We make handling modules for small assembly machines and sell them through automation dealers.
Their customers want one pneumatic swivel gripper that picks up a part, turns it a quarter turn and sets it down.

1. The body is 64 mm square, to line up with our other size 64 modules. Length from mounting face to jaw tips, without fingers: 190 mm at most. Mass: 1.8 kg at most.
2. Modules stand side by side. Hoses, switches and adjustment belong on one face, from which up to 40 mm may stand out. With the jaws open and no fingers fitted, the turning end stays within a 95 mm circle.
3. Two parallel jaws travel 10 mm each, in 0.03 s. They close with 162 N, both jaws summed, at 6 bar.
4. Fingers are up to 64 mm long and 0.24 kg each. The part weighs 0.6 kg and is held by friction (coefficient 0.1) with a safety factor of 2. It must not drop if the air fails.
5. The jaws turn 90° in 0.14 s with 2.7 N m at 6 bar, and stop softly. Users can reduce the angle at either end without opening the module, so that dealers stock one version.
6. No hose may turn with the jaws.
7. Filtered air, 4 to 6.5 bar; clean, dry halls at 5 to 60 °C.
8. It mounts with M6 screws on a 51 mm square and 10 mm centring sleeves, or with M5 screws put in from the module's side. Air comes through M5 threads, or through the mounting plate without hoses.
9. Fingers are fixed with M5 screws. Round 4 mm magnetic switches report jaw and swing positions.
10. Whatever wears in stopping the swing can be changed from the service face with the module in place.
11. We expect to sell 500 a year. It is a premium product: accuracy and life come before cost, but tooling must suit that number.

# The design

**What the brief asks of the structure**

- Fingertip load: 162 / 2 = 81 N on each jaw, 64 mm beyond the head face.
- Part weight: 0.6 × 9.81 = 5.9 N. With air on, friction holds 0.1 × 162 = 16.2 N, a factor of 2.7.
- Swing: 90° in 0.14 s is 640°/s, or 11.2 rad/s.
- Turning load: fingers and part, 1.08 kg, taken at 60 mm radius, carry 0.5 × 1.08 × 0.06² × 11.2² = 0.24 J into the stop.

**Fitting two drives into 190 mm**

1. *The gripper's cylinder lies inside the swivel's output shaft.* Placed below the same shaft instead, its 57 mm would stretch the module from 170 to about 227 mm. The sleeve is therefore shaft, output flange and cylinder in one, in 7075 aluminium.

2. *A single vane turns it directly.* A rack and pinion needs cut teeth and two end caps, and its piston would have to travel within the 64 mm section. The chamber is 46 mm across and 27 long, round a 16 mm rotor: 0.6 × 27 × (23² − 8²) / 2 = 3.8 N m. I estimate seal friction at 0.65 N m in the drive and 0.4 in the rotary air feed, which leaves 2.7. A 40 mm chamber gives 2.7 before friction, so it fails.

3. *Rotor and sleeve are separate shafts.* Gripping loads then stay off the vane.
   - The 42CrMo4 rotor runs in a 6900 bearing and on a 6 mm pilot. Two flats, with 0.05 mm of play, drive the stop disc on the sleeve.
   - The sleeve runs in a 6806, which locates it, and a 6807, which floats.

**Stopping softly at any angle**

4. *Loose balls carry the stop force to two absorbers on the service face.* A lug that hits the absorbers itself would leave only their thread to adjust with, and smaller angles would need other lugs.
   - The lug pushes a 6.5 mm ball round a hardened track of 21 mm radius. The ball pushes a slide on the absorber's rod.
   - Each extra ball takes 2 × asin(3.25 / 21) = 18° off that end. Screwing the absorber in from 8 to 14.5 mm deep covers what lies between.
   - At rest a ball carries 2.7 / 0.021 = 129 N. During the absorber's 5 mm the drive adds 129 × 0.005 = 0.64 J, so with the load it takes about 0.9 J of its 2 J.
   - Lug and slide are hollowed where the ball bears. Track, disc and slides are case-hardened 16MnCr5.

**Air to a turning cylinder**

5. *Two ring chambers surround the sleeve*, between three PTFE rings backed by O-rings, so no hose turns. Galleries also lead there from the mounting face. One jaw stroke moves 3.1 cm³ in 0.03 s, about 21 m/s in a 2.5 mm duct.

**Grip force, with and without air**

6. *A 20 mm piston pulls a 45° wedge, and a spring helps it close.*
   - Air gives 0.6 × π (20² − 6²) / 4 = 171 N, and the spring 63 N. Less 15 N for seals, 219 N reaches the wedge.
   - Each jaw gets 219 / 2 × 0.74 = 81 N if friction on the wings stays below 0.15. A 16 mm piston would give about 56 N.

7. *The spring is limited by the 4 bar supply.* That pressure opens with 126 N, against 99 N of spring at full stroke. Holding 5.9 N on smooth fingers without air needs 84 N closed and about 121 N open, and seal friction would then stop the jaws short of fully open. I choose reliable opening. Each module therefore comes with a pilot-operated check valve, which shuts the closing air in when the supply fails. It goes in the closing line, close ahead of the M5 port or the mounting plate, and the opening line pilots it. Its hand vent is opened before any work on the jaws, with any held part supported first, because the spring alone may let it drop.

**Long fingers on short jaws**

8. *The jaws run on crossed rollers.* From wedge to fingertip the lever is 81 mm. On a plain guide 30 mm long the end forces act about 20 mm apart. Each is four times the grip force, and at a friction of 0.15 the jaw jams.
   - Two rollers of each row, 13.2 mm apart, carry the moment: 81 × 81 / 13.2 / 2 / cos 45° = 350 N each, which the wedge's pull along the axis eases to about 330 N with the jaws closed. A 4 mm roller is allowed 390 N.
   - With the jaws wide open the spring pulls 99 N. At 6.5 bar each jaw would then get (186 + 99 − 15) / 2 × 0.74 = 100 N, and the most loaded roller about 400 N. If the wings' friction is only 0.10, they pass on 0.9 / 1.1 = 0.82. Each jaw would then get (171 + 99 − 15) / 2 × 0.82 = 105 N at 6 bar, and the roller about 415 N.
   - Each module therefore comes with a pressure regulator, which goes ahead of the gripper's valve. It is set so that each jaw grips with 81 N when nearly closed, and to 6 bar at most. Wide open, a jaw then gives 81 + (99 − 63) / 2 × 0.82 = 96 N, and the roller bears about 380 N.
   - A tail lengthens each jaw's grooves and runs out through the end cover, so the guide needs no longer head.

9. *The head keeps a bridge at each end of the jaw channel.* The rollers push the walls apart, and a channel open from end to end would tie them only through its floor.

**Making 500 a year**

- Housings, flange, head, vane and divider: 6061-T6, milled from bar. Casting tools would not pay. Running faces are hard anodised, and those under sliding seals are lapped.
- Sleeve, cap, piston, cam ring and PTFE corner seals: turned.
- Rotor: turned, milled, ground and nickel plated.
- Wedge, jaws, ball track, stop disc and stop slides: 16MnCr5, milled or turned, case hardened, then ground. Rails: O1 tool steel, hardened and ground. The rollers' grooves have grinding reliefs, and the wedge has root radii.
- Vane and divider seals: one moulded nitrile frame serves both, so one mould makes 1,000 a year.
- Race cover and end covers: laser cut from spring strip.
- Closing spring: coiled from spring wire. Sensor stops: cut from 6061-T6 bar. Label: stamped from PET.
- Bought: bearings, roller sets, absorbers, magnets, balls, O-rings, PTFE glide rings, fittings and fasteners, and the check valve and regulator that lie in the box.

**Assembly**

1. Hook both jaws on the wedge and lower them into the head. Slide in the rails and roller cages, set the preload, and fit the end covers.
2. Fit rod seal, cam ring and front bearing to the sleeve, then screw on the head.
3. From the other end add spring, piston, piston screw and cap.
4. Fit rotary seals and rear bearing in the middle housing, and push the sleeve in.
5. Add ball track, stop disc and race cover.
6. Put divider and rotor with vane into the vane housing. Join the housings, close with the flange, and tighten four M4 × 55 tie screws.
7. Fit the tail bearing. Feed in the balls, then screw in and lock the absorbers.
8. Run the jaws in, then set the module's regulator and lock it.

There are no cables. For service, an absorber comes out of the front with its slide, which passes the M8 thread.

**Check against the brief**

- Section 64 mm and length 190 mm: met; the housings are 64 square, and the jaw tips stand at 170. Cover screw heads make the turning head 69 wide.
- Mass 1.8 kg: met; specified at 1.51 kg, and about 1.6 kg is estimated for the pieces as drawn.
- One service face, 40 mm: met; absorbers stand out 30 mm at 90°, and 33 at most.
- Turning circle 95 mm: met; 82 mm with the jaws open.
- Stroke 10 mm: met. Grip 162 N: not shown; the sum only just reaches it, with estimated friction in wings and seals. Both have to be measured, and if they are higher the piston must grow.
- Fingers 64 mm long: not shown; with the regulator and the jaws wide open, a roller bears about 380 N of the 390 allowed, before preload. The sum with preload has to be worked out; above 390 N the guide needs larger rollers. It also has to be load tested.
- Part held with air on: met by calculation at rest at 6 bar, factor 2.7. Not shown at 4 bar, where 2.0 rests on the same estimates. Stopping from 640°/s within 5 mm, a part 60 mm off the axis adds 0.6 × 0.06 × 264 = 9.5 N, which leaves about 1.4 at 6 bar with the swivel axis upright, and 1.05 with it level, short of the 2 asked for. The offset allowed has to be worked out, then tested while swinging and stopping.
- Part held without air: **missed** at friction 0.1 with the jaws nearly closed. Less about 4 N for seals without pressure, and the wings' friction, the spring leaves about 44 N, which holds 4.4 N of the 5.9. Fingers need a friction of 0.14, or 0.27 for the factor of 2, or a shape that carries the part. Can you require that of your customers? Until you answer, this stays open. Until it leaks away, the air behind the check valve adds to the spring, on both air routes. How long this holds the part has to be tested.
- 2.7 N m: not shown; 3.77 less an estimated 1.05 for friction leaves 2.72, without reserve. To be tested; if it falls short, 3 mm more chamber length adds 0.4 N m. At 4 bar about 1.6 N m remains, if seal friction falls to 0.9.
- 0.14 s and 0.03 s: to be tested, the jaws' 0.03 s with the check valve and the regulator in the line.
- Soft stop: met by calculation with the swing throttled to 0.14 s: about 0.9 J at a steady 640°/s, and 4 × 0.24 + 0.64 = 1.6 J of the absorber's 2 J if it arrives twice as fast; to be tested.
- Adjustable ends: met with one ball a side, for up to 9° off each end. **Missed** with extra balls: ball presses on ball at about 5.5 GPa, above the 4.2 for bearing steel, and beds in, so that end must be set again after running in. Spacers with hollowed ends must go between the balls; they are not in the model yet, and their life is to be tested. They make each step longer than 18°, so the absorbers also need more than their 6.5 mm of adjustment; room for it has to be worked out.
- No turning hose, mounting patterns, both air routes, M5 fingers: met.
- Switches: the 4.2 mm slots take them; switching points to be tested. **Missed** for an end that is moved far: the swing magnets face the slots only at the ends of the full 90°, so it may go unreported. Each magnet must sit in a holder of its own that can be set to its end from the service face; room for both has to be worked out.
- Wearing pieces changed in place: met for absorbers, slides and balls; **missed** for the hardened track, its cover and the stop disc, which need the module opened. Would you accept that for these three, if a life test shows that they outlast several sets of absorbers?
- 4 to 6.5 bar, 5 to 60 °C: to be tested.
- Accuracy and life: not shown; repeatability and wear have to be measured in an endurance run.
- Cost: not costed.

Two weak spots remain. Without air only seal friction holds the swivel. An off-centre load may then turn it, unless both its air lines get check valves too; do you want them in the box? With the jaws open, the channel between them is open to dirt.

The model that follows still lacks the magnet holders and the spacers for extra balls. No module should be sold before they are fitted and tested, because a moved end could go unreported or shift. Nor should one be sold or run without its check valve and regulator, both tested with it: a part could fall on someone, and long fingers could overload the guides.

design.py (build123d, millimetres) builds the pieces and their assembly, and ends with product, the parts list, where each made piece names the folder of its shop programs. Its other words: bodies: what moves as one, the first standing still; joins: how the copies of a body hold; joints: a tree, each at 0 in the pose drawn; flexible: thin and springy; rattles: tumbles in a closed room; stops: copies that meet at the end of a range; loops: pins that close a linkage; couples: gears, screws, belts and cables; followers: pushed along until they touch; springs: their two ends; cables: drawn only; order: each copy with the way it comes from, and how far; show: about six seconds of the product at work; stands: false if it is held, hung or bolted down; mounted: what a wall, door or bench holds; along: threaded on before the wire is fixed; planet: wheels on a carrier; carries: the load of its use; yearly: how many are made in a year; spec: the ratings, loads, sizes and flows of such a product; turn: leaves its place by turning; drives: what moves each axis; tools: tool points with their payload; tolerances: datums, sizes and fits that matter, by piece. Part 1 of 2:

FILE: design.py
"""Pneumatic gripper-swivel module, size 64: vane drive, ball stop with absorbers, spring-closed parallel gripper.

Each piece of the stack has its origin on the swivel axis, +Z toward the jaws and the label side at -Y.
A size that ends in _AT is a station: a distance from the mounting face toward the jaws.
"""
from math import atan2, cos, degrees, radians, sin, sqrt, tan
from typing import NamedTuple

from build123d import *


class Drilling(NamedTuple):
    """A drilled hole; depths count from its mouth."""
    d: float
    depth: float
    tap: float = 0
    ream: float = 0
    length: float = 0  # of the thread or the reamed part
    seat: tuple = ()  # counterbore: diameter, depth
    mouth: float = 0  # chamfer


# Fits and edges
RUN, PRESS, LEAD, BREAK = 0.04, 0.03, 0.5, 0.3
ANODISED_RUN = 0.08  # in a hard-anodised bore, which the coat closes by 0.025
RAMP = 20  # degrees, of each lead-in that a seal has to climb
SPIGOT_PLAY, JOURNAL_PLAY, BOND_PLAY, LIGHT_PRESS = 0.1, 0.3, 0.1, 0.02
CLAMP_GAP = 0.2  # left open beside a clamped face, so that this alone bears
QUENCH_R = 0.5  # root radius on hardened pieces
CORD, GLAND_W, GLAND_H = 1.5, 2, 1.25  # O-ring glands, 17% squeeze
SMALL_CORD, SMALL_GLAND_H = 1, 0.75
CLIP_T, CLIP_GROOVE_W = 1, 1.1  # DIN 472
DOWEL_D, DOWEL_L = 3, 8
DOWEL_HOLE = Drilling(2.8, 4.8, ream=DOWEL_D + RUN / 2, length=4.2, mouth=BREAK)  # the dowel slips in
DOWEL_SEAT = DOWEL_HOLE._replace(ream=DOWEL_D - LIGHT_PRESS)  # the dowel is pressed in
DOWEL_SLOT_L = 3.6  # for the second dowel of a pair: it points at the first, and takes up the scatter of their distance

# Screws, as thread and length
TIE_SCREW, DISC_SCREW, PISTON_SCREW, RAIL_SCREW, PRELOAD_SCREW, PORT_PLUG = (4, 55), (2.5, 8), (3, 25), (2.5, 12), (3, 4), (3, 4)
VANE_SCREW, TAIL_SCREW = (2.5, 12), (4, 8)
HEAD_SCREW, COVER_SCREW, STOP_SCREW = (6, 16), (2.5, 6), (2.5, 3)  # lengths
CAP_HEADS = {2.5: (4.5, 2.5, 2), 3: (5.5, 3, 2.5), 4: (7, 4, 3), 6: (10, 4, 4)}  # across, high, key: ISO 4762, and DIN 7984 for M6
SET_SCREW_KEYS = {2.5: 1.3, 3: 1.5}  # ISO 4026

# The stack
SIDE, EDGE = 64, 2.5
HALF = SIDE / 2
FLANGE_L, VANE_HOUSING_L, MIDDLE_L, NECK_GAP, HEAD_L = 18, 31, 72, 4, 29
MIDDLE_AT = FLANGE_L + VANE_HOUSING_L
MIDDLE_END_AT = MIDDLE_AT + MIDDLE_L
HEAD_AT = MIDDLE_END_AT + NECK_GAP
SWING, STROKE = 90, 10
REST_ANGLE = 90 - SWING / 2  # of vane and lug, from +X


def corners(x, y):
    return [(x, y), (-x, y), (-x, -y), (x, -y)]


def pair(x, y):
    return [(x, y), (-x, y)]


def level(points, z):
    return [(x, y, z) for x, y in points]


def polar(r, angle):
    return r * cos(radians(angle)), r * sin(radians(angle))


def ramp_length(rise):
    return abs(rise) / tan(radians(RAMP))


# Flange: it takes four M6 screws from the plate, which pass through the centring sleeves, or four M5 screws from the corner reliefs.
# A relief leaves 32 over an M5 head, and the short arm of its ISO 2936 key needs 29.
MOUNT_PITCH = 51
MOUNTS = corners(MOUNT_PITCH / 2, MOUNT_PITCH / 2)
CENTRING_D, CENTRING_BORE, CENTRING_L = 10, 6.6, 6
MOUNT_HOLE = Drilling(5.1, FLANGE_L + 1, tap=6, length=14.5, seat=(CENTRING_D, CENTRING_L / 2), mouth=BREAK)
MOUNT_SEAT_D, MOUNT_SEAT_H = 10, 6  # for ISO 4762 M5
SIDE_HOLE_Y, SIDE_HOLE_AT = 18, 7.5
SIDE_HOLE = Drilling(4.3, HALF + 1, tap=5, length=10, mouth=BREAK)  # passes M4 (ISO 273 fine), and is within the core of M5-6H
LABEL_L, LABEL_W, LABEL_T, LABEL_MARGIN, LABEL_SINK = 43.5, 11.5, 0.2, 0.4, 0.5
TIES = corners(27.5, 12)
TIE_SEAT = Drilling(4.5, FLANGE_L + 1, seat=(7.4, 4.5))
TIE_HOLE = Drilling(TIE_SEAT.d, VANE_HOUSING_L + 1)
TIE_THREAD = Drilling(3.3, 14, tap=4, length=12, mouth=BREAK)
FLANGE_DOWELS, MIDDLE_DOWEL = [(14.5, -26.5), (0, 29)], (-14.5, -26.5)
TAIL_BEARING, TAIL_BEARING_AT = (10, 22, 6), 7  # 6900
BORE_CLIP_D = 23  # its groove
TAIL_WASHER, TAIL_THREAD = (4.3, 12, 1), Drilling(3.3, 10, tap=4, length=8, mouth=BREAK)  # ISO 7093; it turns 1.7 inside the circlip's lugs

# Air ways
SWIVEL_PORT_X, SWIVEL_PORT_AT = 9.25, 23.5
OPEN_PORT_AT, CLOSE_PORT_AT = 86.5, 99.5
PORT = Drilling(4.2, 7.2, tap=5, length=5.5, mouth=0.15)  # M5 air port
AIR_D = 2.5
SWIVEL_DUCT, GRIP_DUCT = Drilling(AIR_D, 12.5), Drilling(AIR_D, 16)
SWIVEL_INLETS, GALLERIES = pair(15, -10), pair(14, 27)  # direct ports
DIRECT_PORT = Drilling(AIR_D, FLANGE_L + 3, tap=3, length=6, seat=(5.9, SMALL_GLAND_H))  # M3
GALLERY = Drilling(TIE_SEAT.d, VANE_HOUSING_L + 1, seat=(7, SMALL_GLAND_H))
PORT_SEAL, GALLERY_SEAL = (4, SMALL_CORD), (5, SMALL_CORD)
FEEDS_AT = (78, 97.5)  # where the galleries turn in to the ring chambers
GALLERY_ENDS = [Drilling(5, station - MIDDLE_AT - 0.5) for station in FEEDS_AT]
PLUG_BALL_D, PLUG_BALL_SINK = 3, 1.6
FEED = Drilling(2.8, 25.5, ream=PLUG_BALL_D - PRESS, length=4)

# Vane drive: 0.6 MPa x 27 x (23^2 - 8^2) / 2 = 3.8 N m; its own seals take 0.65 and the rotary feed 0.4, which leaves 2.7 N m (1.6 at 4 bar)
LAND, RELIEF_R = 39, 5.5
CHAMBER_D, CHAMBER_L, HUB_D = 46, 27, 16
CHAMBER_FOOT = 0.65  # a cone, which the bevel on the seals' leading corner fills; a ramp at the mouth would let air past the vane
JOURNAL_BORE = HUB_D + JOURNAL_PLAY
CHAMBER_MIDDLE_AT, CHAMBER_END_AT = FLANGE_L + CHAMBER_L / 2, FLANGE_L + CHAMBER_L
COVER_GLAND_D, COVER_GLAND_H = 52, 1.2  # outside a closed land, so that no air passes the vane through it
VANE_W, VANE_HORN_Y, VANE_PLAY = 16, 4, 0.3
VANE_R, VANE_L = CHAMBER_D / 2 - VANE_PLAY, CHAMBER_L - 2 * VANE_PLAY
FOOT_RELIEF, FOOT_RELIEF_ANGLE = 0.8, 30  # on vane and divider
VANE_HOLE_X, VANE_SCREW_Z, VANE_SEAT_R, VANE_DOWEL_L = 4.6, 8, 13, 12  # on both sides of the seal
VANE_SCREWS, VANE_DOWEL = corners(VANE_HOLE_X, VANE_SCREW_Z), (VANE_HOLE_X, 0)  # across, along
VANE_HOLE = Drilling(2.7, VANE_R - VANE_HORN_Y, seat=(4.8, VANE_R - VANE_SEAT_R))
VANE_DOWEL_HOLE = DOWEL_HOLE._replace(depth=VANE_HOLE.depth + 1, length=VANE_HOLE.depth, seat=VANE_HOLE.seat, mouth=0)
SPOT_FACE_D, SPOT_FACE_R = 4.2, 4.7  # on the hub, under the vane
VANE_THREAD = Drilling(2.05, 6.2, tap=2.5, length=4.8, mouth=0.15)
VANE_DOWEL_SEAT = DOWEL_SEAT._replace(mouth=0.15)
SEAL_GROOVE_W, SEAL_GROOVE_H, SEAL_T, SEAL_SQUEEZE, SEAL_LIP = 2.8, 1.6, 2.2, 0.4, 0.7  # 17% squeeze
SEAL_CORE = (VANE_R - HUB_D / 2 - VANE_PLAY - 2 * SEAL_GROOVE_H, VANE_L - 2 * SEAL_GROOVE_H)  # what a frame seal is stretched round
SEAL_Y = -(CHAMBER_D + HUB_D) / 4
SLIPPER_T, SLIPPER_GLAND_H = 1, 1.3  # PTFE rings, each pressed on by an O-ring with 13% squeeze
CORNER_SEAL_D, CORNER_SEAL_L, CORNER_SEAL_PRESS = 23, 2.9, 0.05
CORNER_GLAND_D = HUB_D + 2 * (SLIPPER_T + SLIPPER_GLAND_H)
DIVIDER_W, DIVIDER_HORN_Y = 15, 5
DIVIDER_DOWELS, DIVIDER_HOLE = pair(4.5, -16), DOWEL_HOLE._replace(depth=VANE_L + 1.2, length=VANE_L + 0.5)
DIVIDER_WIDE_HOLE = DIVIDER_HOLE._replace(d=2.9, ream=3.1)  # the close hole locates the divider, and this one only keeps it from turning
DIVIDER_HOLES = list(zip((DIVIDER_HOLE, DIVIDER_WIDE_HOLE), DIVIDER_DOWELS))
ROTOR_AT, ROTOR_END_AT, ROTOR_SHOULDER_D, HUB_RAMP = TAIL_BEARING_AT + CLAMP_GAP, 62, 13, 0.8
# The rotor is a shaft of its own, on the tail bearing and on a short pilot in the cylinder cap. Pilot and flats let it tilt against the sleeve.
DRIVE_D, DRIVE_FLATS, DRIVE_PLAY, DRIVE_AT, PILOT_D, PILOT_AT = 11, 7, 0.05, 51.5, 6, 57.7

# Stop group: for 90 degrees the lug pushes one ball a side. Each further ball, fed in through an absorber's hole, takes 18 degrees
# off that end of the swing, and the absorber, screwed in from 8 to 14.5 deep, covers what lies between.
# A ball bears 129 N at rest, and 170 N while 0.85 J of drive and inertia are braked. It lies in a hollow on either side,
# at 2.8 GPa; the absorber's full 2 J would give 3.7, and bearing steel takes 4.2.
TRACK_R, TRACK_PLANE_AT = 21, 55
BALL_D, BALL_ANGLE, RACE_W = 6.5, 48, 6.7  # the largest that passes the absorber's thread; from the lug's middle
LUG_HOLLOW_R, SLIDE_HOLLOW_R, SLIDE_HOLLOW_H = 6, 10, 0.3
TRACK_D, TRACK_AT, STOP_ROOM_END_AT = 52, TRACK_PLANE_AT - RACE_W / 2, 61
TRACK_L, TRACK_BORE = STOP_ROOM_END_AT - CLAMP_GAP - TRACK_AT, 35.7
TRACK_GLAND_AT = STOP_ROOM_END_AT - COVER_GLAND_H
TRACK_LEG_END, TRACK_BRIDGE_Y, TRACK_BRIDGE_W = -7.5, -12, 33.4
TRACK_DOWEL = (0, -22)
RACE_COVER_T = 0.4
RACE_COVER_AT = TRACK_AT - RACE_COVER_T
DISC_D, DISC_AT = 2 * TRACK_R - RACE_W, 52.2
REAR_BEARING_AT = 63.5
DISC_L = REAR_BEARING_AT - DISC_AT
LUG_R, LUG_L, LUG_ROOT_R = 23.8, 5.5, 2.1
DRIVE_SLOT_L, DRIVE_SLOT_R = 13, 2.1
DISC_SCREW_R, DISC_DOWEL_D = 12.75, 2.5
DISC_SCREWS, DISC_DOWEL_ANGLE = [45, 135, 225, 315], 180  # from the lug
DISC_SEAT = Drilling(2.7, 7, seat=(4.8, 2.7))
DISC_THREAD = Drilling(2.05, 7, tap=2.5, length=5.5, mouth=0.15)
DISC_DOWEL_HOLE = Drilling(2.3, 4.8, ream=DISC_DOWEL_D + RUN / 2, length=4.2, mouth=0.15)
DISC_DOWEL_SEAT = DISC_DOWEL_HOLE._replace(ream=DISC_DOWEL_D - LIGHT_PRESS)
ABSORBER_D, ABSORBER_L, ABSORBER_IN = 8, 41, 11  # M8 x 1
ABSORBER_STROKE, ABSORBER_ROD_D, ABSORBER_ROD_OUT, ABSORBER_GUIDE_L = 5, 2.5, 5, 8
ABSORBER_NOSE_Y = ABSORBER_IN - HALF
ABSORBER_THREAD = Drilling(7, 17.2, tap=ABSORBER_D, length=15.5, mouth=BREAK)  # depths
ABSORBER_MOUTHS = level(pair(TRACK_R, -HALF), TRACK_PLANE_AT - MIDDLE_AT)
SLIDE_BORE = Drilling(RACE_W, 23)
SLIDE_L = polar(TRACK_R, REST_ANGLE - BALL_ANGLE)[1] - BALL_D / 2 + SLIDE_HOLLOW_H - ABSORBER_NOSE_Y
SLIDE_NOSE_D, SLIDE_NOSE_L = 5.5, 3  # the taper clears the race's bend
SLIDE_HOLE = Drilling(ABSORBER_ROD_D + BOND_PLAY, ABSORBER_ROD_OUT - 0.15)  # the rod's tip seats in the drill's cone
LOCKNUT_AF, LOCKNUT_H = 10, 3
FITTING_AF, FITTING_H, FITTING_THREAD_L = 7, 9, 4

# Sensor slots: C-slots for 4 mm magnetic switches
SLOT_X, SLOT_D, SLOT_SINK, SLOT_MOUTH = 9.5, 4.2, 1.5, 3.5
SLOTS = pair(SLOT_X, SLOT_SINK - HALF)
ENTRY_W, ENTRY_R, ENTRY_AT = 4.4, 2, 28
ENTRY_H = SLOT_SINK + SLOT_D / 2
SENSOR_STOP_D, SENSOR_STOP_L, SENSOR_STOP_TOP = 4.1, 5.2, 1.05
SENSOR_STOP_THREAD = Drilling(2.05, 5, tap=2.5, length=4.2)

# Middle housing and cylinder sleeve
REAR_BEARING, FRONT_BEARING, FRONT_BEARING_AT = (30, 42, 7), (35, 47, 7), 105.5  # 6806 and 6807
REAR_SHOULDER_AT, FRONT_SHOULDER_AT = REAR_BEARING_AT + REAR_BEARING[2], FRONT_BEARING_AT + FRONT_BEARING[2]
RETAINER, RETAINER_GROOVE_W = (38.6, 43.4, 0.8), 0.9  # a spiral ring without lugs keeps the rear bearing on its shoulder
RETAINER_GROOVE_AT = REAR_BEARING_AT - RETAINER_GROOVE_W / 2
BEARING_SEATS = REAR_BEARING[1] - LIGHT_PRESS, FRONT_BEARING[1]  # N7 and H7: the rear one locates the sleeve, the front one floats
SHOULDER_W, SHOULDER_RELIEF = 2, 0.5
SLEEVE_AT, SLEEVE_D, FEED_BORE, WAIST_D = 58.5, 34, 34.2, 26
CAP_AT = SLEEVE_AT - CLAMP_GAP
DISC_FLOOR = CAP_AT - DISC_AT
ROTARY_SEALS_AT, SLEEVE_RAMP = (74, 93, 103), 0.7
GLIDE_RING = (SLEEVE_D, SLEEVE_D + 2 * SLIPPER_T, 1.9)
ROTARY_GLAND_D = GLIDE_RING[1] + 2 * SLIPPER_GLAND_H
WAISTS_AT = [(76, 89.5), (95, 99.5)]  # the ring chambers: open, close
COLLAR_D, COLLAR_ROOM_D, COLLAR_SHOULDER_D = 53, 54, 38
COLLAR_AT = FRONT_SHOULDER_AT + SHOULDER_RELIEF
CORNER_BORES, CORNER_BORE = corners(24.5, 24.5), Drilling(12, 56)  # these lighten the housing
COLLAR_BORES, COLLAR_BORE = [polar(18.5, a) for a in (0, 30, 60, 180, 210, 240)], Drilling(8, 8)  # these cut the inertia
SLEEVE_DUCTS_AT, SLEEVE_DUCT = (77.5, 97.25), Drilling(AIR_D, 4)
UNDERCUT_D, UNDERCUT_W, CYLINDER_RAMP = 21, 3, 0.4  # the piston's seal goes in past the first duct without touching its edge
MAGNET_D, MAGNET_L, MAGNET_AT, MAGNET_SINK = 4, 3, 116.5, 0.3
MAGNET_HOLE = Drilling(MAGNET_D + BOND_PLAY, MAGNET_L + MAGNET_SINK)
MAGNET_ANGLES = [degrees(atan2(y, x)) - turn for (x, y), turn in zip(SLOTS, (0, SWING))]  # each faces a slot at one end of the swing

# Gripper cylinder: 0.6 MPa x pi (20^2 - 6^2) / 4 = 171 N, and 63 N from the spring; seals and wedge leave 70%, 162 N at the jaws
CYLINDER_D, ROD_D, CYLINDER_END_AT, ROD_SEAL_AT = 20, 6, 116, 121
CAP_RIM_D, CAP_RIM_L, CAP_SEAL_AT = 21.4, 1.5, 70
CAP_PILOT = Drilling(PILOT_D - 0.2, 7, ream=PILOT_D, length=5, mouth=LEAD)
PISTON_AT, PISTON_BOSS_L, PISTON_L, PISTON_PLAY, PISTON_HUB_D = 73.5, 6.5, 5, 0.15, 13
RING_MAGNET = (10, 18, 6)  # about 4 mT in the sensor slots, for switches that trip at 2.8
SPRING_AT = PISTON_AT + PISTON_BOSS_L + PISTON_L
PISTON_END_AT = CYLINDER_END_AT - STROKE
ROD_AT = PISTON_END_AT - ROD_D
ROD_END_SEAL_AT = (ROD_AT + PISTON_END_AT) / 2  # shuts the way along the piston's screw
PISTON_SEAT = Drilling(3.4, ROD_AT - PISTON_AT + 1, seat=(6, 6))
ROD_THREAD = Drilling(2.5, 8.5, tap=3, length=7, mouth=0.15)
SPRING_WIRE, SPRING_D, SPRING_COILS, SPRING_FREE = 1.8, 17.5, 7.5, 48  # 3.7 N/mm: 63 N closed, 99 N open; 4 bar opens with 126 N
SPRING_L = CYLINDER_END_AT - SPRING_AT

# Cam ring
RING_D, RING_T, RING_FLAT, RING_HOLE_PITCH = 56, 3.3, 27, 8
RING_BORE, RING_AT = 49, HEAD_AT - CLAMP_GAP - RING_T
RING_THREAD = Drilling(1.6, 5, tap=2, length=4)  # through the wall

# Head; its heights count from its underside
HEAD_D, HEAD_T, HEAD_EDGE, HEAD_BLEND_R = 56, 35, 1.5, 10
SLOPE, SLOPE_FROM = 30, 9.6
HEAD_SCREW_Y, POCKET_W, POCKET_FLOOR, POCKET_MOUTH_Y, POCKET_BLEND_R = 20.5, 11, 7, 27, 1.5
HEAD_SCREWS = [(0, HEAD_SCREW_Y), (0, -HEAD_SCREW_Y)]
HEAD_HOLE = Drilling(6.6, POCKET_FLOOR + 1)
HEAD_THREAD = Drilling(5, HEAD_AT - FRONT_SHOULDER_AT + 0.5, tap=6, length=10.5, mouth=BREAK)
HEAD_DOWELS = [(16, -12), (-16, 12)]
CHANNEL_L, CHANNEL_W, CHANNEL_R, CHANNEL_FLOOR = 55, 12, 3.5, 6
BRIDGE_TOP, BRIDGE_ROOT_R = 17.5, 2  # at each end of the channel, under the jaw's tail, a bridge ties the walls against the rollers' thrust
WINDOW_L, WINDOW_W, WINDOW_R = 36, 9, 2.5
COVER_T, COVER_FROM, COVER_R, COVER_PLAY = 0.5, 4, 3.5, 0.3
COVER_SCREW_Y, COVER_SCREW_Z, COVER_HOLE_D = 11, 17.5, 2.9
SMALL_THREAD = Drilling(2.05, 8, tap=2.5, length=6.5, mouth=0.15)

# Jaws, guides and wedge; heights as on the head
JAW_L, POST_T, POST_H, POST_EDGE, POST_TIP_R = 22, 10, 16, 0.5, 0.8
JAW_W, JAW_FROM, JAW_TOP, JAW_GAP, POST_ROOT_R = 11, 6.5, 28, 0.2, 2.1
HEEL_X, TAIL_X, TAIL_FROM = 15.5, 30.5, 20  # the tail lengthens the vees, and runs out through the end cover as the jaw opens
FINGER_THREAD, FINGER_THREAD_Z = Drilling(4.2, POST_T + 3, tap=5, length=POST_T + 1.7, mouth=BREAK), 40
FINGER_DOWEL, FINGER_DOWEL_Z = Drilling(3.8, POST_T + 2, ream=4, length=POST_T + 1, mouth=BREAK), 33
# 81 N on a finger of 64 put 330 N (1.4 GPa) on the second and fifth roller of each row; a size 4 roller is allowed 390.
# Each cage runs between a pin in its rail and the end cover. However it creeps, these two rollers stay in the jaw's vee.
ROLLER_D, ROLLERS, ROLLER_PITCH, GUIDE_Z = 4, 5, 4.4, 24
CAGE_T, CAGE_H, CAGE_END, CAGE_PLAY = 0.3, 8, 2.3, 0.1
CAGE_PIN, CAGE_PIN_Y = (2, 8), 4.6
CAGE_FROM, CAGE_TO = CAGE_PIN[0] / 2 + CAGE_PLAY, HALF - COVER_T - STROKE / 2 - CAGE_PLAY
CAGE_X, CAGE_L = (CAGE_FROM + CAGE_TO) / 2, CAGE_TO - CAGE_FROM
ROLLER_ROW = [(CAGE_L / 2 - CAGE_END - k * ROLLER_PITCH, -45 * (-1) ** k) for k in reversed(range(ROLLERS))]  # place in the cage, tilt
RAIL_W, RAIL_H, RAIL_L = 8, 9, SIDE - 2 * COVER_T - 0.2
CAGE_PIN_HOLE = Drilling(CAGE_PIN[0], RAIL_W + 1)
RAIL_SEAT_Z, RAIL_SEAT_W = HEAD_L - RAIL_H, CHANNEL_W + 2 * RAIL_W
RAIL_SET = 0.2  # room behind the rear rail, which set screws push on to the rollers
PRELOAD_MOUTHS = level(pair(9.5, 22) + pair(19, 22), GUIDE_Z)
PRELOAD_THREAD = Drilling(2.5, 10.5, tap=3, length=9.2, seat=(4, 3.6))
GUIDE_Y = (JAW_W + CHANNEL_W) / 4
VEE_RELIEF_W, VEE_RELIEF_TO = 0.6, 3  # from the rollers' centre line
RAIL_SCREWS_X, RAIL_SCREW_Y = (-19.5, -6.5, 6.5, 19.5), 10.9
RAIL_HOLE = Drilling(2.9, RAIL_H + 1, seat=(5, 2.6))  # the head has more room than the shank, so that the rail can be set
INCLINE = 45  # 1 mm at each jaw for 1 mm at the piston
WING_Z, WING_T, WING_PLAY, LIP_T, LIP_GROOVE_W = 19, 3, 0.05, 3, 3.5  # ground to this play; the wings' middle planes meet at WING_Z
WEDGE_L, WEDGE_T, WEDGE_FROM, WEDGE_TOP, WEB_T, WEDGE_SIDE_PLAY = 33, 8, 0.5, 16, 3.2, 0.4
WEB_SLOT_W = WEB_T + 2 * QUENCH_R + WEDGE_SIDE_PLAY / 2  # the lips clear the web's root radii

TIPS_AT = HEAD_AT + HEAD_L + POST_H

X, Y, Z = Vector(1, 0, 0), Vector(0, 1, 0), Vector(0, 0, 1)
ON_BASE = (Align.CENTER, Align.CENTER, Align.MIN)


def profile(points):
    """The face through (radius or x, z) points, in the XZ plane."""
    return Face(Wire.make_polygon([(r, 0, z) for r, z in points]))


def turned(points, zero=0, mode=Mode.ADD):
    """Revolves a line of (diameter, station) points, closed along the axis; the piece's origin lies at station zero."""
    line = [(d / 2, s - zero) for d, s in points]
    revolve(profile([(0, line[0][1]), *line, (0, line[-1][1])]), Axis.Z, mode=mode)


def land(d, start, end, first=0, last=0):
    """A diameter between two stations; chamfers are positive on a shaft and negative in a bore."""
    return ([(d - 2 * first, start)] if first else []) + [(d, start + abs(first)), (d, end - abs(last))] + ([(d - 2 * last, end)] if last else [])


def ramp_in(line, rise):
    """Starts a land with a seal's lead-in; signs as for chamfers."""
    (d, start), *rest = line
    return [(d - 2 * rise, start), (d, start + ramp_length(rise)), *rest]


def ramp_out(line, rise):
    *rest, (d, end) = line
    return [*rest, (d, end - ramp_length(rise)), (d - 2 * rise, end)]


def groove(d, root, middle, width=GLAND_W):
    return [(d, middle - width / 2), (root, middle - width / 2), (root, middle + width / 2), (d, middle + width / 2)]


def grooved(line, *grooves):
    """A land with grooves in it."""
    return sorted(line + sum(grooves, []), key=lambda point: point[1])


def drill(hole, way, mouths):
    """Cuts a Drilling at each mouth."""
    steps = [hole.seat] if hole.seat else []
    steps += [(hole.tap or hole.ream, hole.length)] if hole.length else []
    line, start = [], 0
    for d, end in steps + [(hole.d, hole.depth)]:
        line += land(d, start, end, 0 if line else -hole.mouth)
        start = end
    tool = Solid.revolve(profile([(0, 0), *((d / 2, z) for d, z in line), (0, hole.depth + 0.3 * hole.d)]), 360, Axis.Z)
    with Locations(*(Plane(mouth, z_dir=way) for mouth in mouths)):
        add(tool, mode=Mode.SUBTRACT)


def rims(part, axis=Axis.Z):
    """The outer edges of the two end faces."""
    faces = part.faces().sort_by(axis)
    return faces[0].outer_wire().edges() + faces[-1].outer_wire().edges()


# Outlines

def body_outline():
    with BuildSketch() as sketch:
        Rectangle(SIDE, SIDE)
        chamfer(sketch.vertices(), EDGE)
    return sketch.sketch


def relieved_outline():
    with BuildSketch() as sketch:
        Rectangle(SIDE, SIDE)
        with Locations(*corners(HALF, HALF)):
            RectangleRounded(SIDE - LAND, SIDE - LAND, RELIEF_R, mode=Mode.SUBTRACT)
    return sketch.sketch


def dowel_slot_outline(first, second):
    with BuildSketch() as sketch:
        with Locations(second):
            SlotOverall(DOWEL_SLOT_L, DOWEL_HOLE.ream, rotation=degrees(atan2(second[1] - first[1], second[0] - first[0])))
    return sketch.sketch


def blade_outline(width, saddle_d, horn_y):
    """A wall across the chamber, along -Y."""
    with BuildSketch() as sketch:
        Circle(VANE_R)
        Circle(saddle_d / 2, mode=Mode.SUBTRACT)
        Rectangle(width, CHAMBER_D, align=(Align.CENTER, Align.MAX), mode=Mode.INTERSECT)
        Rectangle(CHAMBER_D, 2 * horn_y, mode=Mode.SUBTRACT)
    return sketch.sketch


def vane_outline():
    return blade_outline(VANE_W, HUB_D, VANE_HORN_Y)


def divider_outline():
    return blade_outline(DIVIDER_W, HUB_D + 2 * VANE_PLAY, DIVIDER_HORN_Y)


def stop_disc_outline():
    """A hub with a sector along +X, whose ends are hollowed for the balls."""
    with BuildSketch() as sketch:
        Polygon((0, 0), polar(SIDE, -BALL_ANGLE), polar(SIDE, BALL_ANGLE), align=None)
        Circle(LUG_R, mode=Mode.INTERSECT)
        with Locations(*(Rot(0, 0, side * BALL_ANGLE) * Pos(TRACK_R, side * (LUG_HOLLOW_R - BALL_D / 2)) for side in (1, -1))):
            Circle(LUG_HOLLOW_R, mode=Mode.SUBTRACT)
        Circle(DISC_D / 2)
        fillet(sketch.vertices().filter_by(lambda v: abs(v.Y) > 1).sort_by_distance((0, 0, 0))[:2], LUG_ROOT_R)
        fillet(sketch.vertices().filter_by(lambda v: abs(v.Y) > 1).sort_by_distance((0, 0, 0))[-2:], QUENCH_R)
    return sketch.sketch


def race_wall_outline():
    """The U that the balls run along: a half round, and two legs toward the absorbers."""
    with BuildSketch() as sketch:
        Circle(TRACK_R + RACE_W / 2)
        Rectangle(SIDE, HALF, align=(Align.CENTER, Align.MAX), mode=Mode.SUBTRACT)
        Rectangle(2 * TRACK_R + RACE_W, -TRACK_BRIDGE_Y, align=(Align.CENTER, Align.MAX))
    return sketch.sketch


def head_outline():
    with BuildSketch() as sketch:
        Rectangle(SIDE, HEAD_T)
        chamfer(sketch.vertices(), HEAD_EDGE)
        Circle(HEAD_D / 2)
        fillet([v for v in sketch.vertices() if abs(v.X) < HEAD_D / 2], HEAD_BLEND_R)
    return sketch.sketch


def pocket_outline():
    """A head screw's pocket, open toward +Y, where it blends into the head's round."""
    with BuildSketch() as sketch:
        with Locations((0, HEAD_SCREW_Y + POCKET_W / 2)):
            SlotOverall(2 * POCKET_W, POCKET_W, rotation=90)
        with Locations((0, POCKET_MOUTH_Y)):
            Rectangle(3 * POCKET_W, 1.2 * POCKET_W, align=(Align.CENTER, Align.MIN))
        fillet(sketch.vertices().sort_by_distance((0, POCKET_MOUTH_Y, 0))[:2], POCKET_BLEND_R)
    return sketch.sketch


def cover_outline(play=0, over=0):
    """An end cover or its recess, across by height."""
    with BuildSketch() as sketch:
        with Locations((0, COVER_FROM + play)):
            Rectangle(RAIL_SEAT_W + 2 * (RAIL_SET - play), HEAD_L + over - COVER_FROM - 2 * play, align=(Align.CENTER, Align.MIN))
        fillet(sketch.vertices().group_by(Axis.Y)[0], COVER_R)
        fillet(sketch.vertices().group_by(Axis.Y)[-1], LEAD)
    return sketch.sketch


def incline_z(offset):
    """The height at which a plane, offset from a wing's middle plane, meets the axis."""
    return WING_Z + offset / cos(radians(INCLINE))


def jaw_outline():
    """A closed jaw from the side, travel by height."""
    lip, tip = incline_z(-(WING_T + WING_PLAY) / 2 - LIP_T), HEAD_L + POST_H
    with BuildSketch() as sketch:
        Polygon((JAW_GAP, lip - JAW_GAP), (lip - JAW_FROM, JAW_FROM), (HEEL_X, JAW_FROM), (HEEL_X, TAIL_FROM), (TAIL_X, TAIL_FROM), (TAIL_X, JAW_TOP),
                (JAW_L, JAW_TOP), (JAW_L, tip), (JAW_L - POST_T, tip), (JAW_L - POST_T, JAW_TOP), (JAW_GAP, JAW_TOP), align=None)
        for root in ((JAW_L - POST_T, JAW_TOP), (JAW_L, JAW_TOP), (HEEL_X, TAIL_FROM)):
            fillet(sketch.vertices().sort_by_distance(root)[0], POST_ROOT_R)
        fillet(sketch.vertices().group_by(Axis.Y)[-1], POST_TIP_R)
    return sketch.sketch


def wedge_outline(stock=0):
    back = incline_z(WING_T / 2 + stock)
    side = [(WEDGE_L / 2, WEDGE_FROM), (WEDGE_L / 2, back - WEDGE_L / 2), (back - WEDGE_TOP, WEDGE_TOP)]
    with BuildSketch() as sketch:
        Polygon(*side, *((-x, z) for x, z in reversed(side)), align=None)
    return sketch.sketch


# Turned lines, as (diameter, station)

def chamber_line():
    # The mouth stays square, only honed in lapping: with the flange, a chamfer would make a ring channel past both seals
    seat_end = CHAMBER_END_AT + SLIPPER_T
    return [*ramp_out(land(CHAMBER_D, FLANGE_L, CHAMBER_END_AT), CHAMBER_FOOT), *land(CORNER_SEAL_D, CHAMBER_END_AT, seat_end),
            *land(CORNER_GLAND_D, seat_end, seat_end + GLAND_W, -BREAK), *land(JOURNAL_BORE, seat_end + GLAND_W, RACE_COVER_AT)]


def corner_seal_line():
    return land(CORNER_SEAL_D + CORNER_SEAL_PRESS, 0, SLIPPER_T, 0, BREAK) + land(HUB_D + 2 * SLIPPER_T, SLIPPER_T, CORNER_SEAL_L, 0, BREAK)


def track_line():
    gland = TRACK_GLAND_AT - TRACK_AT
    return land(TRACK_D - ANODISED_RUN, 0, gland, 0, BREAK) + land(TRACK_D - 2 * GLAND_W, gland, TRACK_L)


def rotor_line():
    seat_end = TAIL_BEARING_AT + TAIL_BEARING[2]
    return [*land(TAIL_BEARING[0], ROTOR_AT, seat_end, BREAK), *land(ROTOR_SHOULDER_D, seat_end, seat_end + SHOULDER_RELIEF),
            *ramp_out(ramp_in(land(HUB_D, seat_end + SHOULDER_RELIEF, DRIVE_AT), LEAD), HUB_RAMP),
            *land(DRIVE_D, DRIVE_AT, PILOT_AT, 0, LEAD),
            *land(PILOT_D - RUN / 2, PILOT_AT, ROTOR_END_AT, 0, LEAD)]


def sleeve_line():
    (open_from, open_to), (close_from, close_to) = WAISTS_AT
    return [*land(REAR_BEARING[0], SLEEVE_AT, REAR_SHOULDER_AT, BREAK),
            *ramp_in(land(SLEEVE_D, REAR_SHOULDER_AT, open_from, 0, LEAD), SLEEVE_RAMP), *land(WAIST_D, open_from, open_to),
            *ramp_in(land(SLEEVE_D, open_to, close_from, 0, LEAD), SLEEVE_RAMP), *land(WAIST_D, close_from, close_to),
            *ramp_in(land(SLEEVE_D, close_to, FRONT_BEARING_AT), SLEEVE_RAMP),
            *land(FRONT_BEARING[0] + LIGHT_PRESS / 2, FRONT_BEARING_AT, FRONT_SHOULDER_AT, LEAD)[1:],
            *land(COLLAR_SHOULDER_D, FRONT_SHOULDER_AT, COLLAR_AT),
            *land(COLLAR_D, COLLAR_AT, RING_AT, LEAD),
            *land(RING_BORE - BOND_PLAY, RING_AT, HEAD_AT, 0, BREAK)]


def cylinder_line():
    return land(CAP_RIM_D, SLEEVE_AT, SLEEVE_AT + CAP_RIM_L) + ramp_in(land(CYLINDER_D, SLEEVE_AT + CAP_RIM_L, CYLINDER_END_AT), -CYLINDER_RAMP)


def undercut_line():
    rise = (UNDERCUT_D - CYLINDER_D) / 2
    reach = UNDERCUT_W / 2 + ramp_length(rise)
    return ramp_out(ramp_in(land(UNDERCUT_D, SLEEVE_DUCTS_AT[0] - reach, SLEEVE_DUCTS_AT[0] + reach), rise), rise)


def cap_line():
    plug = CYLINDER_D - ANODISED_RUN
    return [*land(CAP_RIM_D - SPIGOT_PLAY, CAP_AT, CAP_AT + CAP_RIM_L),
            *grooved(land(plug, CAP_AT + CAP_RIM_L, PISTON_AT, 0, LEAD), groove(plug, CYLINDER_D - 2 * GLAND_H, CAP_SEAL_AT))]


def piston_line():
    skirt = CYLINDER_D - PISTON_PLAY
    return [*land(RING_MAGNET[0] - BOND_PLAY, PISTON_AT, SPRING_AT - PISTON_L, BREAK),
            *grooved(land(skirt, SPRING_AT - PISTON_L, SPRING_AT, BREAK, BREAK), groove(skirt, CYLINDER_D - 2 * GLAND_H, SPRING_AT - PISTON_L / 2)),
            *land(PISTON_HUB_D, SPRING_AT, PISTON_END_AT, 0, LEAD)]


# Vane drive

def make_flange():
    seat_d, seat_end, gland_end = TAIL_BEARING[1], TAIL_BEARING_AT + TAIL_BEARING[2], FLANGE_L - SLIPPER_T
    with BuildPart() as flange:
        extrude(body_outline(), FLANGE_L)
        chamfer(rims(flange), BREAK)
        with BuildSketch(Plane.XY.offset(FLANGE_L)):
            Circle(COVER_GLAND_D / 2)
            Circle(COVER_GLAND_D / 2 - GLAND_W, mode=Mode.SUBTRACT)
        extrude(amount=-COVER_GLAND_H, mode=Mode.SUBTRACT)
        turned(grooved(land(seat_d, 0, seat_end, -LEAD), groove(seat_d, BORE_CLIP_D, TAIL_BEARING_AT - CLIP_GROOVE_W / 2, CLIP_GROOVE_W))
               + land(seat_d - 2 * SHOULDER_W, seat_end, seat_end + SHOULDER_RELIEF)
               + land(JOURNAL_BORE, seat_end + SHOULDER_RELIEF, gland_end - GLAND_W)
               + land(CORNER_GLAND_D, gland_end - GLAND_W, gland_end, 0, -BREAK) + land(CORNER_SEAL_D, gland_end, FLANGE_L), mode=Mode.SUBTRACT)
        with Locations(*level(MOUNTS, FLANGE_L)):
            CounterSinkHole(MOUNT_SEAT_D / 2, MOUNT_SEAT_D / 2 + BREAK, MOUNT_SEAT_H, 90)
        drill(MOUNT_HOLE, Z, level(MOUNTS, 0))
        drill(TIE_SEAT, Z, level(TIES, 0))
        drill(DIRECT_PORT, Z, level(SWIVEL_INLETS + GALLERIES, 0))
        drill(DOWEL_HOLE, -Z, level(FLANGE_DOWELS, FLANGE_L))
        drill(DOWEL_SEAT, -Z, level(DIVIDER_DOWELS, FLANGE_L))
        for side in (1, -1):
            drill(SIDE_HOLE, X * -side, [(side * HALF, y, SIDE_HOLE_AT) for y in (SIDE_HOLE_Y, -SIDE_HOLE_Y)])
        with BuildSketch(Plane.XZ.offset(HALF)):
            with Locations((0, FLANGE_L / 2)):
                SlotOverall(LABEL_L + 2 * LABEL_MARGIN, LABEL_W + 2 * LABEL_MARGIN)
        extrude(amount=-LABEL_SINK, mode=Mode.SUBTRACT)
    return flange.part


def make_label():
    with BuildPart() as label:
        with BuildSketch():
            SlotOverall(LABEL_L, LABEL_W)
        extrude(amount=LABEL_T)
    return label.part


def make_vane_housing():
    with BuildPart() as entry:
        with BuildSketch(Plane.XZ.offset(HALF)):
            with Locations(*pair(SLOT_X, MIDDLE_AT - FLANGE_L + ENTRY_W)):
                SlotOverall(2 * (MIDDLE_AT + ENTRY_W - ENTRY_AT), ENTRY_W, rotation=90)
        extrude(amount=-ENTRY_H)
        fillet(entry.edges().group_by(Axis.Y)[-1], ENTRY_R)
    with BuildPart() as housing:
        extrude(relieved_outline(), VANE_HOUSING_L)
        chamfer(rims(housing), BREAK)
        add(entry.part, mode=Mode.SUBTRACT)
        turned(land(TRACK_D - SPIGOT_PLAY, MIDDLE_AT, RACE_COVER_AT, 0, LEAD), FLANGE_L)
        turned(chamber_line(), FLANGE_L, Mode.SUBTRACT)
        drill(TIE_HOLE, Z, level(TIES, 0))
        drill(GALLERY, Z, level(GALLERIES, 0))
        with Locations(*level(GALLERIES, VANE_HOUSING_L)):
            Hole(GALLERY.seat[0] / 2, SMALL_GLAND_H)
        drill(DOWEL_SEAT, Z, level(FLANGE_DOWELS, 0) + level(DIVIDER_DOWELS, CHAMBER_L))
        drill(DOWEL_SEAT, -Z, level([MIDDLE_DOWEL], VANE_HOUSING_L) + level([TRACK_DOWEL], RACE_COVER_AT - FLANGE_L))
        for hole in (PORT, SWIVEL_DUCT):
            drill(hole, Y, level(pair(SWIVEL_PORT_X, -HALF), SWIVEL_PORT_AT - FLANGE_L))
    return housing.part


def make_rotor():
    """A plain ground shaft, on which the divider's seal runs. Its origin is the middle of the chamber, and the vane sits along +X."""
    with BuildPart() as rotor:
        turned(rotor_line(), CHAMBER_MIDDLE_AT)
        with BuildSketch(Plane.XY.offset(DRIVE_AT - CHAMBER_MIDDLE_AT)):
            Circle(HUB_D / 2)
            Rectangle(2 * HUB_D, DRIVE_FLATS - DRIVE_PLAY, mode=Mode.SUBTRACT)
        extrude(amount=PILOT_AT - DRIVE_AT, mode=Mode.SUBTRACT)
        with BuildSketch(Plane.YZ.offset(SPOT_FACE_R)):
            with Locations(*VANE_SCREWS, VANE_DOWEL):
                Circle(SPOT_FACE_D / 2)
        extrude(amount=HUB_D, mode=Mode.SUBTRACT)
        drill(VANE_THREAD, -X, [(SPOT_FACE_R, *p) for p in VANE_SCREWS])
        drill(VANE_DOWEL_SEAT, -X, [(SPOT_FACE_R, *VANE_DOWEL)])
        drill(TAIL_THREAD, Z, [(0, 0, ROTOR_AT - CHAMBER_MIDDLE_AT)])
    return rotor.part


def blade(outline):
    """What vane and divider share: a relief for the chamber's foot, and a groove all round for the seal."""
    with BuildPart() as wall:
        extrude(outline, VANE_L / 2, both=True)
        tip = wall.edges().group_by(Axis.Z)[-1].sort_by(Axis.Y)[0]
        chamfer(tip, FOOT_RELIEF, angle=90 - FOOT_RELIEF_ANGLE, reference=wall.faces().sort_by(Axis.Z)[-1])
        with BuildSketch(Plane.YZ):
            with Locations((SEAL_Y, 0)):
                Rectangle(CHAMBER_D, CHAMBER_D)
                Rectangle(*SEAL_CORE, mode=Mode.SUBTRACT)
        extrude(amount=SEAL_GROOVE_W / 2, both=True, mode=Mode.SUBTRACT)
    return wall.part


def make_vane():
    """Its saddle is screwed and dowelled to the rotor."""
    wall = blade(vane_outline())
    with BuildPart() as vane:
        add(wall)
        drill(VANE_HOLE, Y, [(x, -VANE_R, z) for x, z in VANE_SCREWS])
        drill(VANE_DOWEL_HOLE, Y, [(VANE_DOWEL[0], -VANE_R, VANE_DOWEL[1])])
    return vane.part


def make_divider():
    """The fixed wall between the two ports, dowelled at both ends."""
    wall = blade(divider_outline())
    with BuildPart() as divider:
        add(wall)
        for end in (1, -1):
            for hole, place in DIVIDER_HOLES:
                drill(hole, Z * -end, level([place], end * VANE_L / 2))
    return divider.part


def make_vane_seal():
    """A closed frame, for vane and divider alike, drawn as moulded. Its bevelled corner leads it into the chamber."""
    inner, outer, end = HUB_D / 2 - SEAL_SQUEEZE, CHAMBER_D / 2 + SEAL_SQUEEZE, CHAMBER_L / 2 + SEAL_SQUEEZE
    bevel = CHAMBER_FOOT + SEAL_SQUEEZE * tan(radians(RAMP))
    with BuildPart() as seal:
        with BuildSketch(Plane.YZ):
            Polygon((-inner, -end), (-inner, end), (bevel - outer, end), (-outer, end - ramp_length(bevel)), (-outer, -end), align=None)
            with Locations((SEAL_Y, 0)):
                Rectangle(*SEAL_CORE, mode=Mode.SUBTRACT)
        extrude(amount=SEAL_T / 2, both=True)
        chamfer(rims(seal, Axis.X), SEAL_LIP)
    return seal.part


def make_corner_seal():
    """A flanged PTFE ring, flush in an end wall, whose O-ring presses it on the rotor. The vane's seal slides on its face."""
    with BuildPart() as seal:
        turned(corner_seal_line())
        Hole(HUB_D / 2)
    return seal.part


# Middle section

def make_middle_housing():
    rear_d, front_d = BEARING_SEATS
    feed_from, feed_to = REAR_SHOULDER_AT + SHOULDER_RELIEF, FRONT_BEARING_AT - SHOULDER_RELIEF
    with BuildPart() as housing:
        extrude(body_outline(), MIDDLE_L)
        chamfer(rims(housing), BREAK)
        turned([*land(TRACK_D, MIDDLE_AT, STOP_ROOM_END_AT, -BREAK),
                *grooved(land(rear_d, STOP_ROOM_END_AT, REAR_SHOULDER_AT, -LEAD), groove(rear_d, RETAINER[1], RETAINER_GROOVE_AT, RETAINER_GROOVE_W)),
                *land(rear_d - 2 * SHOULDER_W, REAR_SHOULDER_AT, feed_from),
                *grooved(land(FEED_BORE, feed_from, feed_to, -BREAK, -BREAK), *(groove(FEED_BORE, ROTARY_GLAND_D, s) for s in ROTARY_SEALS_AT)),
                *land(front_d, feed_to, FRONT_SHOULDER_AT, 0, -LEAD),
                *land(COLLAR_ROOM_D, FRONT_SHOULDER_AT, MIDDLE_END_AT, 0, -BREAK)], MIDDLE_AT, Mode.SUBTRACT)
        with BuildSketch():
            with Locations(*SLOTS):
                Circle(SLOT_D / 2)
                Rectangle(SLOT_MOUTH, SLOT_D, align=(Align.CENTER, Align.MAX))
        extrude(amount=MIDDLE_L, mode=Mode.SUBTRACT)
        drill(TIE_THREAD, Z, level(TIES, 0))
        drill(CORNER_BORE, -Z, level(CORNER_BORES, MIDDLE_L))
        drill(DOWEL_HOLE, Z, level([MIDDLE_DOWEL], 0))
        for hole in (ABSORBER_THREAD, SLIDE_BORE):
            drill(hole, Y, ABSORBER_MOUTHS)
        for hole in (PORT, GRIP_DUCT):
            drill(hole, Y, [(0, -HALF, s - MIDDLE_AT) for s in (OPEN_PORT_AT, CLOSE_PORT_AT)])
        for (x, y), gallery, station in zip(GALLERIES, GALLERY_ENDS, FEEDS_AT):
            drill(gallery, Z, [(x, y, 0)])
            drill(FEED, -Y, [(x, HALF, station - MIDDLE_AT)])
    return housing.part


def make_ball_track():
    """Lines the stop room. An O-ring in the step of its back holds it against the race cover, and takes up the stack's scatter."""
    with BuildPart() as race:
        extrude(race_wall_outline(), RACE_W)
        with Locations(*pair(TRACK_BRIDGE_W / 2 + RACE_W, TRACK_LEG_END)):
            Box(2 * RACE_W, HALF, RACE_W, align=(Align.CENTER, Align.MAX, Align.MIN))
        fillet(race.faces().sort_by(Axis.Z)[-1].edges(), QUENCH_R)
    with BuildPart() as track:
        turned(track_line())
        Hole(TRACK_BORE / 2)
        add(race.part, mode=Mode.SUBTRACT)
        drill(DOWEL_HOLE, Z, level([TRACK_DOWEL], 0))
    return track.part


def make_race_cover():
    """Hard strip that keeps the balls off the vane housing."""
    with BuildPart() as cover:
        Cylinder(TRACK_D / 2 - COVER_PLAY, RACE_COVER_T, align=ON_BASE)
        Hole(TRACK_BORE / 2 + 2 * COVER_PLAY)
        with Locations(TRACK_DOWEL):
            Hole(DOWEL_D / 2 + COVER_PLAY)
    return cover.part


def make_stop_disc():
    """Couples the rotor to the sleeve, and clamps the rear bearing on it; its lug, along +X, pushes the balls."""
    with BuildPart() as blank:
        turned(land(2 * LUG_R + 1, 0, LUG_L) + land(DISC_D, LUG_L, DISC_L))
        fillet(blank.edges().filter_by(GeomType.CIRCLE).group_by(Axis.Z)[1].sort_by(SortBy.RADIUS)[0], QUENCH_R)
    with BuildPart() as disc:
        extrude(stop_disc_outline(), DISC_L)
        add(blank.part, mode=Mode.INTERSECT)
        chamfer(disc.faces().sort_by(Axis.Z)[-1].edges(), BREAK)
        turned(land(REAR_BEARING[0] + RUN, DISC_FLOOR, DISC_L, 0, -BREAK), mode=Mode.SUBTRACT)
        fillet(disc.faces().filter_by(Axis.Z).sort_by_distance((0, 0, DISC_FLOOR))[0].edges(), QUENCH_R)
        with BuildSketch():
            RectangleRounded(DRIVE_SLOT_L, DRIVE_FLATS, DRIVE_SLOT_R)
        extrude(amount=DISC_L, mode=Mode.SUBTRACT)
        chamfer(disc.faces().sort_by(Axis.Z)[0].inner_wires()[0].edges(), LEAD)
        drill(DISC_SEAT, Z, level([polar(DISC_SCREW_R, a) for a in DISC_SCREWS], 0))
        drill(DISC_DOWEL_HOLE, -Z, level([polar(DISC_SCREW_R, DISC_DOWEL_ANGLE)], DISC_FLOOR))
    return disc.part


def make_stop_slide():
    """Bonded on an absorber's rod, it lands on the absorber's nose."""
    with BuildPart() as slide:
        turned([*land(BALL_D, 0, SLIDE_L - SLIDE_NOSE_L, BREAK), (SLIDE_NOSE_D, SLIDE_L)])
        with Locations((0, 0, SLIDE_L - SLIDE_HOLLOW_H + SLIDE_HOLLOW_R)):
            Sphere(SLIDE_HOLLOW_R, mode=Mode.SUBTRACT)
        drill(SLIDE_HOLE, Z, [(0, 0, 0)])
    return slide.part


def make_sensor_stop():
    """Its screw bears on the slot's floor, and jacks it against the lips. It is metal, being too thin for a thread in plastic."""
    with BuildPart() as stop:
        Cylinder(SENSOR_STOP_D / 2, SENSOR_STOP_L)
        split(bisect_by=Plane.XZ.offset(SENSOR_STOP_TOP), keep=Keep.BOTTOM)
        drill(SENSOR_STOP_THREAD, Y, [(0, -SENSOR_STOP_TOP, 0)])
    return stop.part

def make_cylinder_sleeve():
    """The swivel's shaft and output flange, and the gripper's cylinder."""
    with BuildPart() as sleeve:
        turned(sleeve_line(), SLEEVE_AT)
        turned([*cylinder_line(), *grooved(land(ROD_D, CYLINDER_END_AT, HEAD_AT, 0, -LEAD), groove(ROD_D, ROD_D + 2 * GLAND_H, ROD_SEAL_AT))], SLEEVE_AT, Mode.SUBTRACT)
        turned(undercut_line(), SLEEVE_AT, Mode.SUBTRACT)
        drill(DISC_THREAD, Z, level([polar(DISC_SCREW_R, REST_ANGLE + a) for a in DISC_SCREWS], 0))
        drill(DISC_DOWEL_SEAT, Z, level([polar(DISC_SCREW_R, REST_ANGLE + DISC_DOWEL_ANGLE)], 0))
        drill(HEAD_THREAD, -Z, level(HEAD_SCREWS, HEAD_AT - SLEEVE_AT))
        drill(DOWEL_SEAT, -Z, level(HEAD_DOWELS, HEAD_AT - SLEEVE_AT))
        drill(COLLAR_BORE, -Z, level(COLLAR_BORES, HEAD_AT - SLEEVE_AT))
        drill(SLEEVE_DUCT, Y, [(0, -WAIST_D / 2, s - SLEEVE_AT) for s in SLEEVE_DUCTS_AT])
        for angle in MAGNET_ANGLES:
            drill(MAGNET_HOLE, (*polar(-1, angle), 0), level([polar(COLLAR_D / 2, angle)], MAGNET_AT - SLEEVE_AT))
    return sleeve.part


def make_cylinder_cap():
    """Closes the cylinder, stops the piston, and centres the rotor's nose."""
    with BuildPart() as cap:
        turned(cap_line(), CAP_AT)
        drill(CAP_PILOT, Z, [(0, 0, 0)])
    return cap.part


def make_piston():
    """Its long hub guides the spring and ends the opening stroke."""
    with BuildPart() as piston:
        turned(piston_line(), PISTON_AT)
        turned(grooved(land(ROD_D, ROD_AT, PISTON_END_AT, 0, -BREAK), groove(ROD_D, ROD_D + 2 * GLAND_H, ROD_END_SEAL_AT)), PISTON_AT, Mode.SUBTRACT)
        drill(PISTON_SEAT, Z, [(0, 0, 0)])
    return piston.part


def make_closing_spring():
    with BuildPart() as spring:
        Cylinder(SPRING_D / 2, SPRING_L, align=ON_BASE)
        Hole(SPRING_D / 2 - SPRING_WIRE)
    return spring.part


# Gripper head

def make_cam_ring():
    """Its flat is a seat for the switching cam of the optional sensor kit."""
    with BuildPart() as ring:
        turned(land(RING_D, 0, RING_T, BREAK, BREAK))
        turned(land(RING_BORE, 0, RING_T, -BREAK), mode=Mode.SUBTRACT)
        split(bisect_by=Plane.XZ.offset(RING_FLAT), keep=Keep.BOTTOM)
        drill(RING_THREAD, Y, level(pair(RING_HOLE_PITCH / 2, -RING_FLAT), RING_T / 2))
    return ring.part


def make_head():
    drop = (HEAD_L - SLOPE_FROM) * tan(radians(SLOPE))
    with BuildPart() as head:
        extrude(head_outline(), HEAD_L)
        chamfer(head.faces().sort_by(Axis.Z)[0].edges(), BREAK)
        with BuildSketch(Plane.YZ):
            with Locations((HEAD_D / 2 - drop, HEAD_L)):
                Rectangle(HEAD_L, SIDE, rotation=SLOPE, align=(Align.MIN, Align.CENTER))
            mirror(about=Plane.YZ)
        extrude(amount=SIDE, both=True, mode=Mode.SUBTRACT)
        for turn in (0, 180):
            extrude(Pos(0, 0, POCKET_FLOOR) * Rot(0, 0, turn) * pocket_outline(), HEAD_L, dir=Z, mode=Mode.SUBTRACT)
            extrude(Rot(0, 0, turn) * (Plane.YZ.offset(HALF) * cover_outline(over=COVER_R)), COVER_T, both=True, mode=Mode.SUBTRACT)
        with Locations((0, RAIL_SET / 2, RAIL_SEAT_Z)):
            Box(SIDE, RAIL_SEAT_W + RAIL_SET, HEAD_L, align=ON_BASE, mode=Mode.SUBTRACT)
        with BuildSketch(Plane.YZ), Locations((0, BRIDGE_TOP)):
            RectangleRounded(CHANNEL_W, HEAD_L, BRIDGE_ROOT_R, align=(Align.CENTER, Align.MIN))
        extrude(amount=HALF, both=True, mode=Mode.SUBTRACT)
        with BuildSketch(Plane.XY.offset(CHANNEL_FLOOR)):
            RectangleRounded(CHANNEL_L, CHANNEL_W, CHANNEL_R)
        extrude(amount=HEAD_L, mode=Mode.SUBTRACT)
        for width, y, mouth in ((CHANNEL_W, 0, RAIL_SEAT_Z), (RAIL_SEAT_W + RAIL_SET, RAIL_SET / 2, HEAD_L)):
            with BuildSketch(Plane.YZ), Locations((y, 0)):
                Polygon(*pair(width / 2 + 2 * BREAK, mouth + BREAK), *pair(-width / 2, mouth - BREAK), align=None)
            extrude(amount=HALF, both=True, mode=Mode.SUBTRACT)
        with BuildSketch():
            RectangleRounded(WINDOW_L, WINDOW_W, WINDOW_R)
        extrude(amount=CHANNEL_FLOOR, mode=Mode.SUBTRACT)
        drill(HEAD_HOLE, -Z, level(HEAD_SCREWS, POCKET_FLOOR))
        drill(DOWEL_HOLE, Z, level(HEAD_DOWELS[:1], 0))
        extrude(dowel_slot_outline(*HEAD_DOWELS), DOWEL_HOLE.depth, mode=Mode.SUBTRACT)
        chamfer(head.edges(Select.LAST).group_by(Axis.Z)[0], DOWEL_HOLE.mouth)
        drill(PRELOAD_THREAD, -Y, PRELOAD_MOUTHS)
        for side in (1, -1):
            drill(SMALL_THREAD, -Z, [(x, side * RAIL_SCREW_Y, RAIL_SEAT_Z) for x in RAIL_SCREWS_X])
            drill(SMALL_THREAD, X * -side, [(side * (HALF - COVER_T), y, COVER_SCREW_Z) for y in (COVER_SCREW_Y, -COVER_SCREW_Y)])
    return head.part


def raceways():
    """The room for both rows of rollers, with a grinding relief at the root of each vee."""
    with BuildSketch(Plane.YZ) as sketch:
        with Locations(*pair(GUIDE_Y, GUIDE_Z)):
            Rectangle(ROLLER_D, ROLLER_D, rotation=45)
            Rectangle(2 * VEE_RELIEF_TO, VEE_RELIEF_W)
    return sketch.sketch


WING_PLANE = Plane((0, 0, WING_Z), x_dir=(cos(radians(INCLINE)), 0, -sin(radians(INCLINE))), z_dir=(sin(radians(INCLINE)), 0, cos(radians(INCLINE))))


def make_jaw():
    with BuildPart() as jaw:
        extrude(Plane.XZ * jaw_outline(), JAW_W / 2, both=True)
        chamfer([edge for face in jaw.faces().filter_by(Axis.Y) for edge in face.edges()], POST_EDGE)
        extrude(raceways(), TAIL_X, mode=Mode.SUBTRACT)
        with Locations(WING_PLANE):
            Box(SIDE, WEDGE_T + WEDGE_SIDE_PLAY, WING_T + WING_PLAY, mode=Mode.SUBTRACT)
            Box(SIDE, WEB_SLOT_W, JAW_L, align=(Align.CENTER, Align.CENTER, Align.MAX), mode=Mode.SUBTRACT)
        drill(FINGER_THREAD, -X, [(JAW_L, 0, FINGER_THREAD_Z)])
        drill(FINGER_DOWEL, -X, [(JAW_L, 0, FINGER_DOWEL_Z)])
    return jaw.part


def make_wedge():
    """The inclined driver, in one piece with the piston rod."""
    with BuildPart() as lip_groove:
        Box(SIDE, WEDGE_T - WEB_T, LIP_GROOVE_W)
        fillet(lip_groove.edges().filter_by(Axis.X), QUENCH_R)
    with BuildPart() as wedge:
        extrude(Plane.XZ * wedge_outline(), WEDGE_T / 2, both=True)
        with Locations(*((0, y, incline_z(-(WING_T + LIP_GROOVE_W) / 2)) for y in (WEDGE_T / 2, -WEDGE_T / 2))):
            for slant in (INCLINE, -INCLINE):
                add(lip_groove.part, rotation=(0, slant, 0), mode=Mode.SUBTRACT)
        turned(ramp_in(land(ROD_D - ANODISED_RUN, ROD_AT - HEAD_AT, WEDGE_FROM), LEAD))
        fillet(wedge.edges().filter_by(GeomType.CIRCLE).filter_by(lambda edge: edge.is_closed).sort_by(Axis.Z)[-1], QUENCH_R)
        drill(ROD_THREAD, Z, [(0, 0, ROD_AT - HEAD_AT)])
    return wedge.part
